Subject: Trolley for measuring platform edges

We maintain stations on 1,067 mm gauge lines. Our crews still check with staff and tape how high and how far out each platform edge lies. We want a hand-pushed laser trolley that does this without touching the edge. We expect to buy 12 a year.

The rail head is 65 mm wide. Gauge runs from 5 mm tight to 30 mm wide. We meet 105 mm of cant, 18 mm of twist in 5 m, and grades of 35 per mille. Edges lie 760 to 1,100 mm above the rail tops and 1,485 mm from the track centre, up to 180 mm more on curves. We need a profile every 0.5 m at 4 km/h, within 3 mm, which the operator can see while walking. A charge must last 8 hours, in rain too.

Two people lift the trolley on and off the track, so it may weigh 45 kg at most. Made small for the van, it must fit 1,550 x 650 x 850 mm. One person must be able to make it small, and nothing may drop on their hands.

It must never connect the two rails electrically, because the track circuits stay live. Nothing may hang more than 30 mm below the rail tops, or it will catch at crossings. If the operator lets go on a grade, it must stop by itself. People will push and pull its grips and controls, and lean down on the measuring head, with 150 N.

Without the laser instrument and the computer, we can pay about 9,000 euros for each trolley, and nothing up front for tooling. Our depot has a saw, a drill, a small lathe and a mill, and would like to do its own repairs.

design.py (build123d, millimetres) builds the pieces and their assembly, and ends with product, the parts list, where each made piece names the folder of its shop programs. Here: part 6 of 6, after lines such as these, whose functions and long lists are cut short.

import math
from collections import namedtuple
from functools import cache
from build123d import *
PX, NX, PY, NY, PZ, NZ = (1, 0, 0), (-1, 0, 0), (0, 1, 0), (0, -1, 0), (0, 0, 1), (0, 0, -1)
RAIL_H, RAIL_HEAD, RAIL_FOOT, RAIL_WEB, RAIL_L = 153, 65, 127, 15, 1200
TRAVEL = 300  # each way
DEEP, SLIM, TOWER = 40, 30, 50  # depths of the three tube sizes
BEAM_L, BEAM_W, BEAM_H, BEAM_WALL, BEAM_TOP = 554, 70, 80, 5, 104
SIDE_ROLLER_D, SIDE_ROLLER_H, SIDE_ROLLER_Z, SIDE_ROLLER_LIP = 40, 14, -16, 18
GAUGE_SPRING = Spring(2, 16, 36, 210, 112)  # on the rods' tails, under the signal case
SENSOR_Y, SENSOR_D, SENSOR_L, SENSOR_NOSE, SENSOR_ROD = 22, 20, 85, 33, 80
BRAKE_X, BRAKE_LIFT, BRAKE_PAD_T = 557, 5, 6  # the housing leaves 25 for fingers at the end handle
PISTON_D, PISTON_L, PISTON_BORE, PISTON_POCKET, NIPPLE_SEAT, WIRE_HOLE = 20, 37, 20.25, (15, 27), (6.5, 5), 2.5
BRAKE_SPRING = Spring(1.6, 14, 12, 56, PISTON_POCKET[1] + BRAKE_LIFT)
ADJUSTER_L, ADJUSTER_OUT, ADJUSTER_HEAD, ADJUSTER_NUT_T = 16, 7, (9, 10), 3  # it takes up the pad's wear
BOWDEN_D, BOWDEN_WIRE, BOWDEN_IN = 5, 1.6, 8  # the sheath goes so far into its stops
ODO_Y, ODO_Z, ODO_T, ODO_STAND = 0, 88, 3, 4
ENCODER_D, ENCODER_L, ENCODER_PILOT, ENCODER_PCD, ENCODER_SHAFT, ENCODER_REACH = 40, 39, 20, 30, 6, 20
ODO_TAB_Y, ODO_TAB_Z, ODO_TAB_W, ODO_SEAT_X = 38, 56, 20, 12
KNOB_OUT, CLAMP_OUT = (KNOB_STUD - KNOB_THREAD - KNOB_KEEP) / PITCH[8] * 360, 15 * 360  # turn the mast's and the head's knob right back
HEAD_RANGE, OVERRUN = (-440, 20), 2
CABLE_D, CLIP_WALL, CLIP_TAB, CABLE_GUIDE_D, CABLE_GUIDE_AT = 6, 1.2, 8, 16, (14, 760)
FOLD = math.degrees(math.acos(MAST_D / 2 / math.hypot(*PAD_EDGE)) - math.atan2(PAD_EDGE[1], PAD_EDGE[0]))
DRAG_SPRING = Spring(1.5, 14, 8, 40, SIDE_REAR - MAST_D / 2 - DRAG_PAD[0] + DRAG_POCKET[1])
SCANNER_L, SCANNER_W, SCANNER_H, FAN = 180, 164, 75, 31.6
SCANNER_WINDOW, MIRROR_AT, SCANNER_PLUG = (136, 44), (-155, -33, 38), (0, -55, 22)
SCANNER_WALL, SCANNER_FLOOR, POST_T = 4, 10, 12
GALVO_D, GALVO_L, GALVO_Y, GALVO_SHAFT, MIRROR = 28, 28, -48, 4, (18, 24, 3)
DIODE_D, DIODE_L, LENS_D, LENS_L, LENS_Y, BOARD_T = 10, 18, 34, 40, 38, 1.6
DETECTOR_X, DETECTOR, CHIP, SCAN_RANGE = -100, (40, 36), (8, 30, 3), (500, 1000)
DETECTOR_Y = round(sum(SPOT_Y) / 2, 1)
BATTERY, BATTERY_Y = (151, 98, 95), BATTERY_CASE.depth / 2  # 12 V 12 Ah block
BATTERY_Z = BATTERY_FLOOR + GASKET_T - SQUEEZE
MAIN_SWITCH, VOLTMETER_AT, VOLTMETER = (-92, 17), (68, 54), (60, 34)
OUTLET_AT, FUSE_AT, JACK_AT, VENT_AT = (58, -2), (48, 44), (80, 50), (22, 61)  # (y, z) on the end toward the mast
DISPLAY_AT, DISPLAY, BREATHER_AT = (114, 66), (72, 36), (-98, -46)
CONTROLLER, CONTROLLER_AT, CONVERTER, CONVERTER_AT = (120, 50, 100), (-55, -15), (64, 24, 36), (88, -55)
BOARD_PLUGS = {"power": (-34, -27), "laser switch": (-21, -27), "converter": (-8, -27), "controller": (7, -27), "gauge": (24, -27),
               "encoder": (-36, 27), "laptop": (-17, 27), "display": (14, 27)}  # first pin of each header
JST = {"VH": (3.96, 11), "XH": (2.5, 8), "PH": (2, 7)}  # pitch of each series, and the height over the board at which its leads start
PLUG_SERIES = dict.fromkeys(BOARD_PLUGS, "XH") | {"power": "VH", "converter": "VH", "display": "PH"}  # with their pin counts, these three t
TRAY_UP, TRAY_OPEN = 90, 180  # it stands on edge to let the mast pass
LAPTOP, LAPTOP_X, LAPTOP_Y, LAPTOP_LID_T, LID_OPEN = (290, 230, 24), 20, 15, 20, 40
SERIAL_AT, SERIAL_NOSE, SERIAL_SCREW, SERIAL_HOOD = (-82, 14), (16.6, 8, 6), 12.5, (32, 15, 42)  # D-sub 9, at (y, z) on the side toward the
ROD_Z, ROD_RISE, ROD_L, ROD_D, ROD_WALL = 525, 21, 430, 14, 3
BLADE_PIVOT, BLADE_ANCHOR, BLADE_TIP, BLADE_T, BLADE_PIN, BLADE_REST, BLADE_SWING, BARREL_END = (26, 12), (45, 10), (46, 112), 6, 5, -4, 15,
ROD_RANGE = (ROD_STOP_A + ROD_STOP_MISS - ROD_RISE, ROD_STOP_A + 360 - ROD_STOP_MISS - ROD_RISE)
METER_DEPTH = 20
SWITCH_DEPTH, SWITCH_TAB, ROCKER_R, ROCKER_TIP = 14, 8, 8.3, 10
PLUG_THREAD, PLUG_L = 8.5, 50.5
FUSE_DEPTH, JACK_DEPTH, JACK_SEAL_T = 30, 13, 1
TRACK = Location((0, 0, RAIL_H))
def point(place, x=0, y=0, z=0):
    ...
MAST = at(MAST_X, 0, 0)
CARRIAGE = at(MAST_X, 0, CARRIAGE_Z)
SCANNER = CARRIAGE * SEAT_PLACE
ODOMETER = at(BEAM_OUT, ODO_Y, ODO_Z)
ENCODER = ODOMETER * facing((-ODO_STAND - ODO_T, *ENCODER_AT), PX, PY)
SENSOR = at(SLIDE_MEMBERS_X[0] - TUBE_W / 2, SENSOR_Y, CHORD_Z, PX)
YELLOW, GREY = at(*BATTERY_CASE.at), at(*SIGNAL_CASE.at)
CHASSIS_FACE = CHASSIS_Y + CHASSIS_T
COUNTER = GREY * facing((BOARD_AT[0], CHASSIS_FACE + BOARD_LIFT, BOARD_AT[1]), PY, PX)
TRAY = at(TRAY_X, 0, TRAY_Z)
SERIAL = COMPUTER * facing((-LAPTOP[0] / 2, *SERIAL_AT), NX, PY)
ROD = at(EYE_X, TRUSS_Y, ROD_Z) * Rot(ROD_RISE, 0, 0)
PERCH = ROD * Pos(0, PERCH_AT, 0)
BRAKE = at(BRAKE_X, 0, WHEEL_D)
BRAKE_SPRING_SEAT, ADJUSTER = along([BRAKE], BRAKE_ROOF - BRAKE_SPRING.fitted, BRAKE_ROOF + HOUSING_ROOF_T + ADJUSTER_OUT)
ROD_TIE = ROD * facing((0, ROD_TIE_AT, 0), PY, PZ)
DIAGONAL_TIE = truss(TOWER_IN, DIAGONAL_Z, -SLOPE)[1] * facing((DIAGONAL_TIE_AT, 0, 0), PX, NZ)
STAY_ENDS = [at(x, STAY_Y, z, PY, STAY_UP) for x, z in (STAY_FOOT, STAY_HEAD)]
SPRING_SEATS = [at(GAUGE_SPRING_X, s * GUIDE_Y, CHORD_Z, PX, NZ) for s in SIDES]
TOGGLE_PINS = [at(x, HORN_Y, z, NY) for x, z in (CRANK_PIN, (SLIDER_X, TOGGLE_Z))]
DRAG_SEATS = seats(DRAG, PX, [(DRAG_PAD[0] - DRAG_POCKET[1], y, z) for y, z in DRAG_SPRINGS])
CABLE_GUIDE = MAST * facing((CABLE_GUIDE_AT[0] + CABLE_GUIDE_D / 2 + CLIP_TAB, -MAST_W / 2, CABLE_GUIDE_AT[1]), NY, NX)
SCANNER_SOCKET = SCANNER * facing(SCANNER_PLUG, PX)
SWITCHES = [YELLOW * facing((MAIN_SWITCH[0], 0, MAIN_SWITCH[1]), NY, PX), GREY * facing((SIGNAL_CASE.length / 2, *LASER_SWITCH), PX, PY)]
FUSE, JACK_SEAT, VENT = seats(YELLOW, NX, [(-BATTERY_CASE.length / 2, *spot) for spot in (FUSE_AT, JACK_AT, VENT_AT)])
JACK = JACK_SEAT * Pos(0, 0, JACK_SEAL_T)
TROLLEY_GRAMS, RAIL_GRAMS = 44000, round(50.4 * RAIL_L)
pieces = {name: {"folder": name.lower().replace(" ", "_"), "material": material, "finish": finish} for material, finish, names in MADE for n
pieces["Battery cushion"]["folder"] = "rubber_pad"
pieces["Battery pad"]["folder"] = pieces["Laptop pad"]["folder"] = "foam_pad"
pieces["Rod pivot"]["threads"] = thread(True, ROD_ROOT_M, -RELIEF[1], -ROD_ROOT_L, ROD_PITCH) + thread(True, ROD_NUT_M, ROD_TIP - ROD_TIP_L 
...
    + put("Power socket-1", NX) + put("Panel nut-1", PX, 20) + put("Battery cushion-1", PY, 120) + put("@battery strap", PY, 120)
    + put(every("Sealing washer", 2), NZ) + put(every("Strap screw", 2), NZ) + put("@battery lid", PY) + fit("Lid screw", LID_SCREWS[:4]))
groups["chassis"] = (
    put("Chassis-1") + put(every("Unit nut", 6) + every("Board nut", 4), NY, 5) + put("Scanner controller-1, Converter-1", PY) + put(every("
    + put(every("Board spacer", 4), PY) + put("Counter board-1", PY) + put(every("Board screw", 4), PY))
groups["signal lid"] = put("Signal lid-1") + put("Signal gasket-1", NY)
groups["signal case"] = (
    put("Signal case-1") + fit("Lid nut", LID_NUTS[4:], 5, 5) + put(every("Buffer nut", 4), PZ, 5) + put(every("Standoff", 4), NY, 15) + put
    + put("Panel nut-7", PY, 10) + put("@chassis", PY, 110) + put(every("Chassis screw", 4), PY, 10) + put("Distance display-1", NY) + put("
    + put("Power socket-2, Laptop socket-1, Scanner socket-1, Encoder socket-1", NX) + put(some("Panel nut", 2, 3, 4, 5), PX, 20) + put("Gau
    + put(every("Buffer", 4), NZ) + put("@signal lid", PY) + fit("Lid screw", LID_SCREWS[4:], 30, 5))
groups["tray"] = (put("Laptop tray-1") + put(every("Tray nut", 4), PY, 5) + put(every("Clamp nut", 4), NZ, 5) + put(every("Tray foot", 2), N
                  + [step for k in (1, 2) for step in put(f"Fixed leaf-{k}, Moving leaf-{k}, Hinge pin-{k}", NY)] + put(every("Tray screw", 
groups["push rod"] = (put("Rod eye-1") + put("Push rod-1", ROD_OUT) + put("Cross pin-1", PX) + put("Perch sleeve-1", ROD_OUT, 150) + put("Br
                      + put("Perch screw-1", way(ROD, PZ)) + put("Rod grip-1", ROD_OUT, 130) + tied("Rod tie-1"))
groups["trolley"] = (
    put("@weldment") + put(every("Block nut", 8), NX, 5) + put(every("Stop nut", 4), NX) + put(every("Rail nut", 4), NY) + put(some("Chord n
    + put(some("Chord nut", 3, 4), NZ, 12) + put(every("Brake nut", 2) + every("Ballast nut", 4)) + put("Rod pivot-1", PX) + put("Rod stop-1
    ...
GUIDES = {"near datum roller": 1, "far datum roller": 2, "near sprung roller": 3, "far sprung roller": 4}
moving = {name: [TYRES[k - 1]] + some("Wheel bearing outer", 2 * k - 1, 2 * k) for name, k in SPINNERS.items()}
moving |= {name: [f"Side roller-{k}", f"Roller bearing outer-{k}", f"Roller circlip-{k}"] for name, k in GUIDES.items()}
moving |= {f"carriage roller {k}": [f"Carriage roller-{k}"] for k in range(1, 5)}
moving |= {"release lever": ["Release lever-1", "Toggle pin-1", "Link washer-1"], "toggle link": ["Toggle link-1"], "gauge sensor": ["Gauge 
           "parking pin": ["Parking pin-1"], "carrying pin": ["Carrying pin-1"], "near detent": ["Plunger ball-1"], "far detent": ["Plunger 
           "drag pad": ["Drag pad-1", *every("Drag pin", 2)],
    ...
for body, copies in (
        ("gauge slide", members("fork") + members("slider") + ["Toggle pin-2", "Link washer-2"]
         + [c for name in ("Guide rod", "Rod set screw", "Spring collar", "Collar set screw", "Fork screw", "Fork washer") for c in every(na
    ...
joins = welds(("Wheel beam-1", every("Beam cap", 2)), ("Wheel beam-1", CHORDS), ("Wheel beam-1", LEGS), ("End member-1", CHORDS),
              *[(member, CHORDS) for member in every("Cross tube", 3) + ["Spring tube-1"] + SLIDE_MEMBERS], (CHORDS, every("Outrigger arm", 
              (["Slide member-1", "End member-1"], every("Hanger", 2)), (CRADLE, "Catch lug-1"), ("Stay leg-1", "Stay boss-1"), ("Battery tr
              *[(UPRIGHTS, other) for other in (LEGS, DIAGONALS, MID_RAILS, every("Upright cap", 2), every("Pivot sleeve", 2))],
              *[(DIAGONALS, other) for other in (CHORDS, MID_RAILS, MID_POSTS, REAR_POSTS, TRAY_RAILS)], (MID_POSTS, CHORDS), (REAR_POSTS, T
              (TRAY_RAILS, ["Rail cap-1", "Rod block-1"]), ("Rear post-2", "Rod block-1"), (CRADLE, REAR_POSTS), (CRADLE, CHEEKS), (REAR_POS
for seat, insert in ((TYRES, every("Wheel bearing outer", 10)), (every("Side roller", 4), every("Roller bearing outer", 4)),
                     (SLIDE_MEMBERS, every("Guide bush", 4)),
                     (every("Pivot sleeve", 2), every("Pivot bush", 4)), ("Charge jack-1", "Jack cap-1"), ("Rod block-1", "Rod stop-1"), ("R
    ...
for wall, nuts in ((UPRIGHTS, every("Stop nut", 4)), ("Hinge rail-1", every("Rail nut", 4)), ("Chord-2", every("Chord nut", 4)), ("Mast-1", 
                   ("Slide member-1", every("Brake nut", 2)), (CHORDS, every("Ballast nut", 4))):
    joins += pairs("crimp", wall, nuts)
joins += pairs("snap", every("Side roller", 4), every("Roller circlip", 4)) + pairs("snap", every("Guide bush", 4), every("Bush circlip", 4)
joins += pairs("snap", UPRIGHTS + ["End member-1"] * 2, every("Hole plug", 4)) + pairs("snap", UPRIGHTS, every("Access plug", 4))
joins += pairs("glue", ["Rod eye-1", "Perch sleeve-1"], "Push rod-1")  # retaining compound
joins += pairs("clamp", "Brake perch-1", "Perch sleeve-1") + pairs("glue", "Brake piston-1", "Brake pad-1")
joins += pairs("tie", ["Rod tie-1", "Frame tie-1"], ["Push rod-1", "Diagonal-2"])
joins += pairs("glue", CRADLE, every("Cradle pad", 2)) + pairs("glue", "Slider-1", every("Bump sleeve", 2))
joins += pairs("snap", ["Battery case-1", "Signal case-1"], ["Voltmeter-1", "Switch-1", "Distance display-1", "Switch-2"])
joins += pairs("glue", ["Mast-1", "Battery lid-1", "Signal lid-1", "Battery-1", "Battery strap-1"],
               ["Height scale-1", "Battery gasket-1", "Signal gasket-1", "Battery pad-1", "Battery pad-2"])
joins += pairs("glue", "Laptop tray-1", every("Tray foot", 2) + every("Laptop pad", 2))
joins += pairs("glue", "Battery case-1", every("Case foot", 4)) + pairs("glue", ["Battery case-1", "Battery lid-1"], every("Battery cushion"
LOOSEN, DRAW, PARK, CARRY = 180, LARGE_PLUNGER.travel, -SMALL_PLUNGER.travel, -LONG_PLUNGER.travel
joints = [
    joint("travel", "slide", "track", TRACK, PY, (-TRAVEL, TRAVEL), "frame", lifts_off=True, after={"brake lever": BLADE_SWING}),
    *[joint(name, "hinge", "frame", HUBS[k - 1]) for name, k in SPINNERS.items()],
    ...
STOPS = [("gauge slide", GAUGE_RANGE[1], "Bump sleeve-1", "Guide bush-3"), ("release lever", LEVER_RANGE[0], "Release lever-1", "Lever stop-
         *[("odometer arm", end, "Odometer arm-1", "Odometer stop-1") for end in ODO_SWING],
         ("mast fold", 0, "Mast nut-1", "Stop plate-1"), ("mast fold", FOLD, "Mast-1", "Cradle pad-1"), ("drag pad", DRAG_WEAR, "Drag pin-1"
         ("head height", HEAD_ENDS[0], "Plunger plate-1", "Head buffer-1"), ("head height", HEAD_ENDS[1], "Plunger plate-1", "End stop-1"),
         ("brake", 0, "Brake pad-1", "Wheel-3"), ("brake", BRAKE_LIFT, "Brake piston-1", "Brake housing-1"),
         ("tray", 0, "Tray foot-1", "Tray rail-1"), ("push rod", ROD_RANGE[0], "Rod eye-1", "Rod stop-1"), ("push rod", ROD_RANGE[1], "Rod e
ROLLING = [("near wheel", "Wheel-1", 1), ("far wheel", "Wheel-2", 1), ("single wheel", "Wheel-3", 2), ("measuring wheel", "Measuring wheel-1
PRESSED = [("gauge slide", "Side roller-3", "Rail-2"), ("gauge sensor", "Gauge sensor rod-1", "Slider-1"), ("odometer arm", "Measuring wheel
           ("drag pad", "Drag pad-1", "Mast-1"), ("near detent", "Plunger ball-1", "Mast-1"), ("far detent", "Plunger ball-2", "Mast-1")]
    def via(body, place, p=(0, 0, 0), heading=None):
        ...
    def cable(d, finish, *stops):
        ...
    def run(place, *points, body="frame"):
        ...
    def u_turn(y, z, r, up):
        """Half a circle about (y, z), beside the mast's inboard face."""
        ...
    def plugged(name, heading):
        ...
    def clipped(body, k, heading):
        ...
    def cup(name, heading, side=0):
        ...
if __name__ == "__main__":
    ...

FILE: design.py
    def header(name, heading, pin_=0):
        (u, v), (pitch, height) = BOARD_PLUGS[name], JST[PLUG_SERIES[name]]
        return via("frame", COUNTER, (u + pitch * pin_, v, BOARD_T + height), heading)

    def tab(k, side, heading):
        return via("frame", SWITCHES[k], (0, side * 3.5, -SWITCH_DEPTH - SWITCH_TAB), heading)

    def terminal(side, heading):
        return via("frame", YELLOW, (10 - BATTERY[0] / 2, BATTERY_Y + side * 29, BATTERY_Z + BATTERY[2] + 7), heading)

    def bowden():
        """The sheath's way, from the lever's barrel along the rod, round its pivot in a loop, and down the far diagonal to the adjuster."""
        return [via("push rod", PERCH, (BLADE_ANCHOR[0], BARREL_END + BOWDEN_IN, 0), NY), via("push rod", ROD, (30, 200, 0)),
                via("push rod", ROD_TIE, (0, (ROD_D + BOWDEN_D) / 2, 0), NZ), via("push rod", ROD, (36, 48, 0)), *run(TRACK, (268, 98, 500), (272, 98, 400), (244, 98, 290), (254, 98, 206)),
                via("frame", DIAGONAL_TIE, (0, (DEEP + BOWDEN_D) / 2, 0), PZ), *run(TRACK, (372, 92, 136), (440, 68, 168), (495, 36, 212), (542, 8, 204)),
                via("frame", ADJUSTER, (0, 0, ADJUSTER_HEAD[1] - BOWDEN_IN), NZ)]

    HAND = 150  # newtons; at the rod's grip, a little more tips the trolley
    SHEATH, RED, RETURN, GREY_LEAD = "black rubber", "red plastic", "black plastic", "grey plastic"
    product = {
        "name": "Platform clearance trolley",
        "yearly": 12,
        "pieces": pieces,
        "bodies": {"track": every("Rail", 2), **moving},
        "joins": joins,
        "joints": joints,
        "stops": [{"joint": name, "at": round(value, 2), "between": [a, b]} for name, value, a, b in STOPS],
        "loops": [{"between": ["toggle link", "gauge slide"], "at": point(TOGGLE_PINS[1]), "axis": list(PY)},
                  {"between": ["gas spring tube", "mast"], "at": point(STAY_ENDS[1]), "axis": list(PY)}],
        "couples": [{"follows": name, "drive": "travel", "between": [copy, f"Rail-{k}"], "friction": True} for name, copy, k in ROLLING]
        + [{"follows": f"carriage roller {k}", "drive": "head height", "between": [f"Carriage roller-{k}", "Mast-1"], "friction": True} for k in range(1, 5)]
        + [{"follows": "brake", "drive": "brake lever", "ratio": round(BRAKE_LIFT / BLADE_SWING, 4), "cable": True}],
        "followers": [{"joint": name, "between": [a, b], "toward": 1} for name, a, b in PRESSED]
        + [{"joint": "lever latch", "between": ["Latch pin-1", "Release lever-1"], "toward": -1}],
        "springs": [{"copy": f"{name}-{k}", "from": [fixed, point(place)], "to": [sprung, point(place, z=size.fitted)]}
                    for name, size, places, fixed, sprung in (("Gauge spring", GAUGE_SPRING, SPRING_SEATS, "frame", "gauge slide"), ("Drag spring", DRAG_SPRING, DRAG_SEATS, "drag pad", "head"),
                                                              ("Brake spring", BRAKE_SPRING, [BRAKE_SPRING_SEAT], "brake", "frame"))
                    for k, place in enumerate(places, 1)]
        + [{"copy": "Odometer spring-1", "from": ["frame", point(ODOMETER, ODO_SEAT_X, ODO_TAB_Y, BEAM_TOP - ODO_Z)], "to": ["odometer arm", point(ODOMETER, ODO_SEAT_X, ODO_TAB_Y, ODO_TAB_Z)]}],
        "drives": [{"joint": "mirror scan", "by": ["Galvanometer-1", "Galvanometer rotor-1"], "rated": 0.02, "peak": 0.06, "speed": 180}],
        "tools": [{"on": "Scanner-1", "at": point(SCANNER, -SCANNER_L, 0, MIRROR_AT[2]), "payload_kg": 0}],  # it measures without contact
        # Supply rails
        #   12 V, 1.3 A (2 A peak): battery, 3.15 A fuse, main switch, power lead, counter board. The charging jack and the voltmeter are in the yellow case.
        #     The 12 Ah battery gives 11 Ah at this rate: 8.4 hours. Its case is vented for the gas of charging.
        #   24 V, 0.5 A: converter, fed from the board through the laser switch; it supplies the controller (4 W), which drives the scanner (8 W).
        #   5 V, 0.1 A: the board's regulator, for its microcontroller, the display and the gauge sensor.
        # Galvanometer (coil 2, feedback 4), laser (2) and detector (supply 2, outputs 2): controller, head cable of six screened pairs.
        # Encoder: 12 V and two counter inputs of the board, encoder lead.
        # Gauge sensor: analogue input of the board, gauge lead. Laptop: its own battery; RS-232 to the board, laptop lead.
        # There is no stop button: either switch cuts the laser and the mirror. The brake goes on when the operator lets go; the parking pin is set by hand.
        # The leads in the cases end in plugs on the board's headers and in push-on tabs, which are not drawn
        "cables": [
            cable(CABLE_D, SHEATH, via("head", SCANNER_SOCKET, (0, 0, PLUG_L - 10), PZ), *run(CARRIAGE, (0, -55, 134), (52, -57, 138), (84, -58, 96), body="head"), clipped("head", 1, NZ),
                  via("head", CARRIAGE, (40, -50, -70)), via("mast", CABLE_GUIDE, (0, 0, CABLE_GUIDE_D / 2 + CLIP_WALL), PY),
                  *u_turn(-42, 602, 28, -1), clipped("mast", 2, PZ), *u_turn(4, 664, 19, 1), clipped("mast", 3, NZ),
                  via("mast", MAST, (52, 22, 345)), *run(TRACK, (-580, 24, 265), (-556, 38, 185), (-524, 68, 126)), clipped("frame", 4, PX), clipped("frame", 5, PX),
                  *run(TRACK, (-132, 70, 125), (-152, 44, 180), (-148, 10, 222)), plugged("scanner", NZ)),
            cable(CABLE_D, SHEATH, via("odometer arm", ENCODER, (0, ENCODER_D / 2, 9 - ENCODER_L), PY), *run(ODOMETER, (-37, -92, 6), (-32, -52, 36), body="odometer arm"),
                  via("odometer arm", ODOMETER, (-5, -28, 50), PX), *run(TRACK, (-555, -8, 134), (-516, 36, 104), (-504, 70, 64)), clipped("frame", 6, PX), clipped("frame", 7, PX),
                  *run(TRACK, (-134, 62, 60), (-156, 30, 108), (-146, 6, 150)), plugged("encoder", NZ)),
            cable(CABLE_D, SHEATH, plugged("battery", PZ), *run(TRACK, (-502, -6, 172), (-462, 52, 160), (-300, 62, 150), (-192, 52, 175), (-160, 10, 193)), plugged("power", NZ)),
            cable(4, SHEATH, via("frame", SENSOR, (0, 0, -SENSOR_L), NZ), *run(TRACK, (284, 28, 82), (296, 46, 104), (342, 58, 118), (366, 38, 140), (350, 18, 149)), plugged("gauge", NZ)),
            cable(5, SHEATH, plugged("laptop", PZ), *run(TRACK, (-140, -15, 280), (-150, -48, 340), (-172, -64, 445), (-200, -95, 487), (-240, -120, 494), (-272, -122, 520)),
                  *run(TRAY, (-226, -116, 6), (-222, -88, 22), (-196, -70, 24), body="tray"), via("tray", SERIAL, (0, 0, SERIAL_HOOD[2]), NZ)),
            cable(BOWDEN_D, SHEATH, *bowden()),
            # The wire's nipples, in the lever and under the piston's floor, are not drawn
            cable(BOWDEN_WIRE, "stainless steel", via("brake lever", PERCH, (*BLADE_ANCHOR, 0), NY), *bowden(), via("brake", BRAKE, (0, 0, BRAKE_PAD_T + NIPPLE_SEAT[1]), NZ)),
            # In the scanner
            *[cable(2, GREY_LEAD, via("head", SCANNER, (-2 * SCANNER_WALL, SCANNER_PLUG[1] + 3 * k, SCANNER_PLUG[2]), NX), via("head", SCANNER, middle), via("head", SCANNER, end, heading))
              for k, middle, end, heading in ((-1, (-80, -70, 32), (MIRROR_AT[0] + GALVO_D / 2, GALVO_Y - GALVO_L + 4, MIRROR_AT[2]), NX),
                                              (0, (-80, -42, 48), (MIRROR_AT[0] + DIODE_D / 2, MIRROR_AT[1], SCANNER_H - SCANNER_WALL - DIODE_L + 3), NX),
                                              (1, (-50, -15, 30), (DETECTOR_X, DETECTOR_Y - POST_T - 4, MIRROR_AT[2]), NX))],
            # In the yellow case, 0.75 mm2
            cable(1.8, RED, terminal(-1, PZ), via("frame", YELLOW, (-66, 36, 44)), via("frame", FUSE, (0, 0, -FUSE_DEPTH), PZ)),
            cable(1.8, RED, via("frame", YELLOW, (-92, FUSE_AT[0], FUSE_AT[1] - 4.5), NZ), via("frame", YELLOW, (-92, 37, 28)), tab(0, 1, PZ)),
            cable(1.8, RED, tab(0, -1, NZ), via("frame", YELLOW, (-86, 42, 6)), cup("battery", PZ, 1)),
            cable(1.8, RETURN, terminal(1, PZ), *run(YELLOW, (-76, 85, 36), (-86, 78, 14)), cup("battery", PZ, -1)),
            cable(1.8, RED, via("frame", JACK, (0, 1.5, -JACK_DEPTH), NZ), via("frame", YELLOW, (-88, 64, 50)), via("frame", YELLOW, (-92, FUSE_AT[0] + 4.5, FUSE_AT[1]), NY)),
            cable(1.8, RETURN, via("frame", JACK, (0, -1.5, -JACK_DEPTH), NZ), via("frame", YELLOW, (-72, 84, 46)), terminal(1, NZ)),
            cable(1.4, RED, via("frame", YELLOW, (VOLTMETER_AT[0] - 5, METER_DEPTH, VOLTMETER_AT[1]), PY), *run(YELLOW, (30, 36, 62), (-60, 22, 62), (-84, 34, 34)), tab(0, -1, PZ)),
            cable(1.4, RETURN, via("frame", YELLOW, (VOLTMETER_AT[0] + 5, METER_DEPTH, VOLTMETER_AT[1]), PY), *run(YELLOW, (40, 70, 50), (-45, 87, 45)), terminal(1, NZ)),
            # In the grey case
            *[cable(1.8, finish, cup("power", NZ, s), *run(GREY, (-135, 75, -12 + 2 * s), (-20, 78, 20 + 2 * s), (38, 60, 33 + 2 * s)), header("power", NZ, k))
              for k, s, finish in ((0, 1, RED), (1, -1, RETURN))],
            *[cable(1.8, RED, header("laser switch", PZ, k), *run(GREY, (70, 55, 33 + 2 * s), (125, 52, 24 + 3 * s)), tab(1, s, PZ)) for k, s in ((0, 1), (1, -1))],
            *[cable(1.8, finish, header("converter", PZ, 2 * k), *run(GREY, (80 + 3 * k, 66, 10), (100 + 3 * k, 60, -40)),
                    via("frame", GREY, (CONVERTER_AT[0] + 16 + 8 * k, CHASSIS_FACE + CONVERTER[1], CONVERTER_AT[1]), NY)) for k, finish in enumerate((RED, RETURN))],
            *[cable(1.8, finish, via("frame", GREY, (CONVERTER_AT[0] - 16 - 8 * k, CHASSIS_FACE + CONVERTER[1], CONVERTER_AT[1]), PY), via("frame", GREY, (45, 54, -55 + 5 * k)),
                    via("frame", GREY, (CONTROLLER_AT[0] + CONTROLLER[0] / 2, 50, -50 + 8 * k), NX)) for k, finish in enumerate((RED, RETURN))],
            cable(4, GREY_LEAD, cup("scanner", NZ), via("frame", GREY, (CONTROLLER_AT[0] - CONTROLLER[0] / 2, 50, 18), PX)),
            cable(3, GREY_LEAD, header("controller", PZ, 1.5), *run(GREY, (75, 76, 28), (35, 66, 12)), via("frame", GREY, (CONTROLLER_AT[0] + CONTROLLER[0] / 2, 50, 5), NX)),
            cable(3, GREY_LEAD, cup("gauge", NZ), *run(GREY, (130, 76, -40), (110, 70, 15)), header("gauge", NZ, 1)),
            cable(3, GREY_LEAD, cup("encoder", NZ), *run(GREY, (-135, 76, -48), (0, 80, -35), (42, 62, -22)), header("encoder", NZ, 1.5)),
            cable(3, GREY_LEAD, cup("laptop", NZ), *run(GREY, (-100, 80, 55), (20, 90, 20), (60, 66, -15)), header("laptop", NZ, 1)),
            cable(3, GREY_LEAD, header("display", PZ, 1.5), *run(GREY, (112, 86, 0), (120, 80, 55)), via("frame", GREY, (DISPLAY_AT[0], METER_DEPTH, DISPLAY_AT[1]), NY)),
        ],
        "order": [{"group": name, "steps": steps} for name, steps in groups.items()] + put(every("Rail", 2)) + put("@trolley", PZ, 40),
        "show": [
            {"move": {"parking pin": PARK, "laptop lid": 70, "main switch": 20, "laser switch": 20, "index pin": DRAW, "head clamp": LOOSEN}, "seconds": 0.5},
            {"move": {"head height": -340}, "seconds": 0.8},
            {"move": {"index pin": 0, "head clamp": 0, "parking pin": 0, "brake lever": BLADE_SWING}, "seconds": 0.3},
            *[{"move": {"travel": -k * TRAVEL / 4, "mirror scan": (-1)**k * FAN / 4,
                        **{name: round(math.degrees(k * TRAVEL / 2 / SIDE_ROLLER_D)) * (1 if n < 3 else -1) for name, n in GUIDES.items()}},
               "seconds": 0.45, "steady": True} for k in range(1, 5)],
            {"move": {"index pin": DRAW, "head clamp": LOOSEN, "laptop lid": -LID_OPEN, "mirror scan": 0, "brake lever": 0}, "seconds": 0.3},
            {"move": {"head height": HEAD_RANGE[1], "mast knob": KNOB_OUT}, "seconds": 0.7},
            {"move": {"index pin": 0, "head clamp": 0, "tray": TRAY_UP}, "seconds": 0.7},
            {"move": {"mast fold": round(FOLD, 2), "push rod": round(ROD_RANGE[0], 2)}, "seconds": 1},
            {"move": {"tray": 0, "carrying pin": CARRY}, "seconds": 0.6},
        ],
        "stands": False,
        "mounted": every("Rail", 2),
        "spec": {"size": [1600, None, RAIL_H + 1470], "grams": TROLLEY_GRAMS + 2 * RAIL_GRAMS, "volts": 12, "watts": 16, "run_hours": 8,
                 "loads": [{"joint": name, "newtons": HAND} for name in ("push rod", "release lever")]
                 + [{"on": copy, "newtons": HAND, "way": list(toward)} for copy, toward in (("Head base-1", NZ), ("Rod grip-1", PX))]},
    }
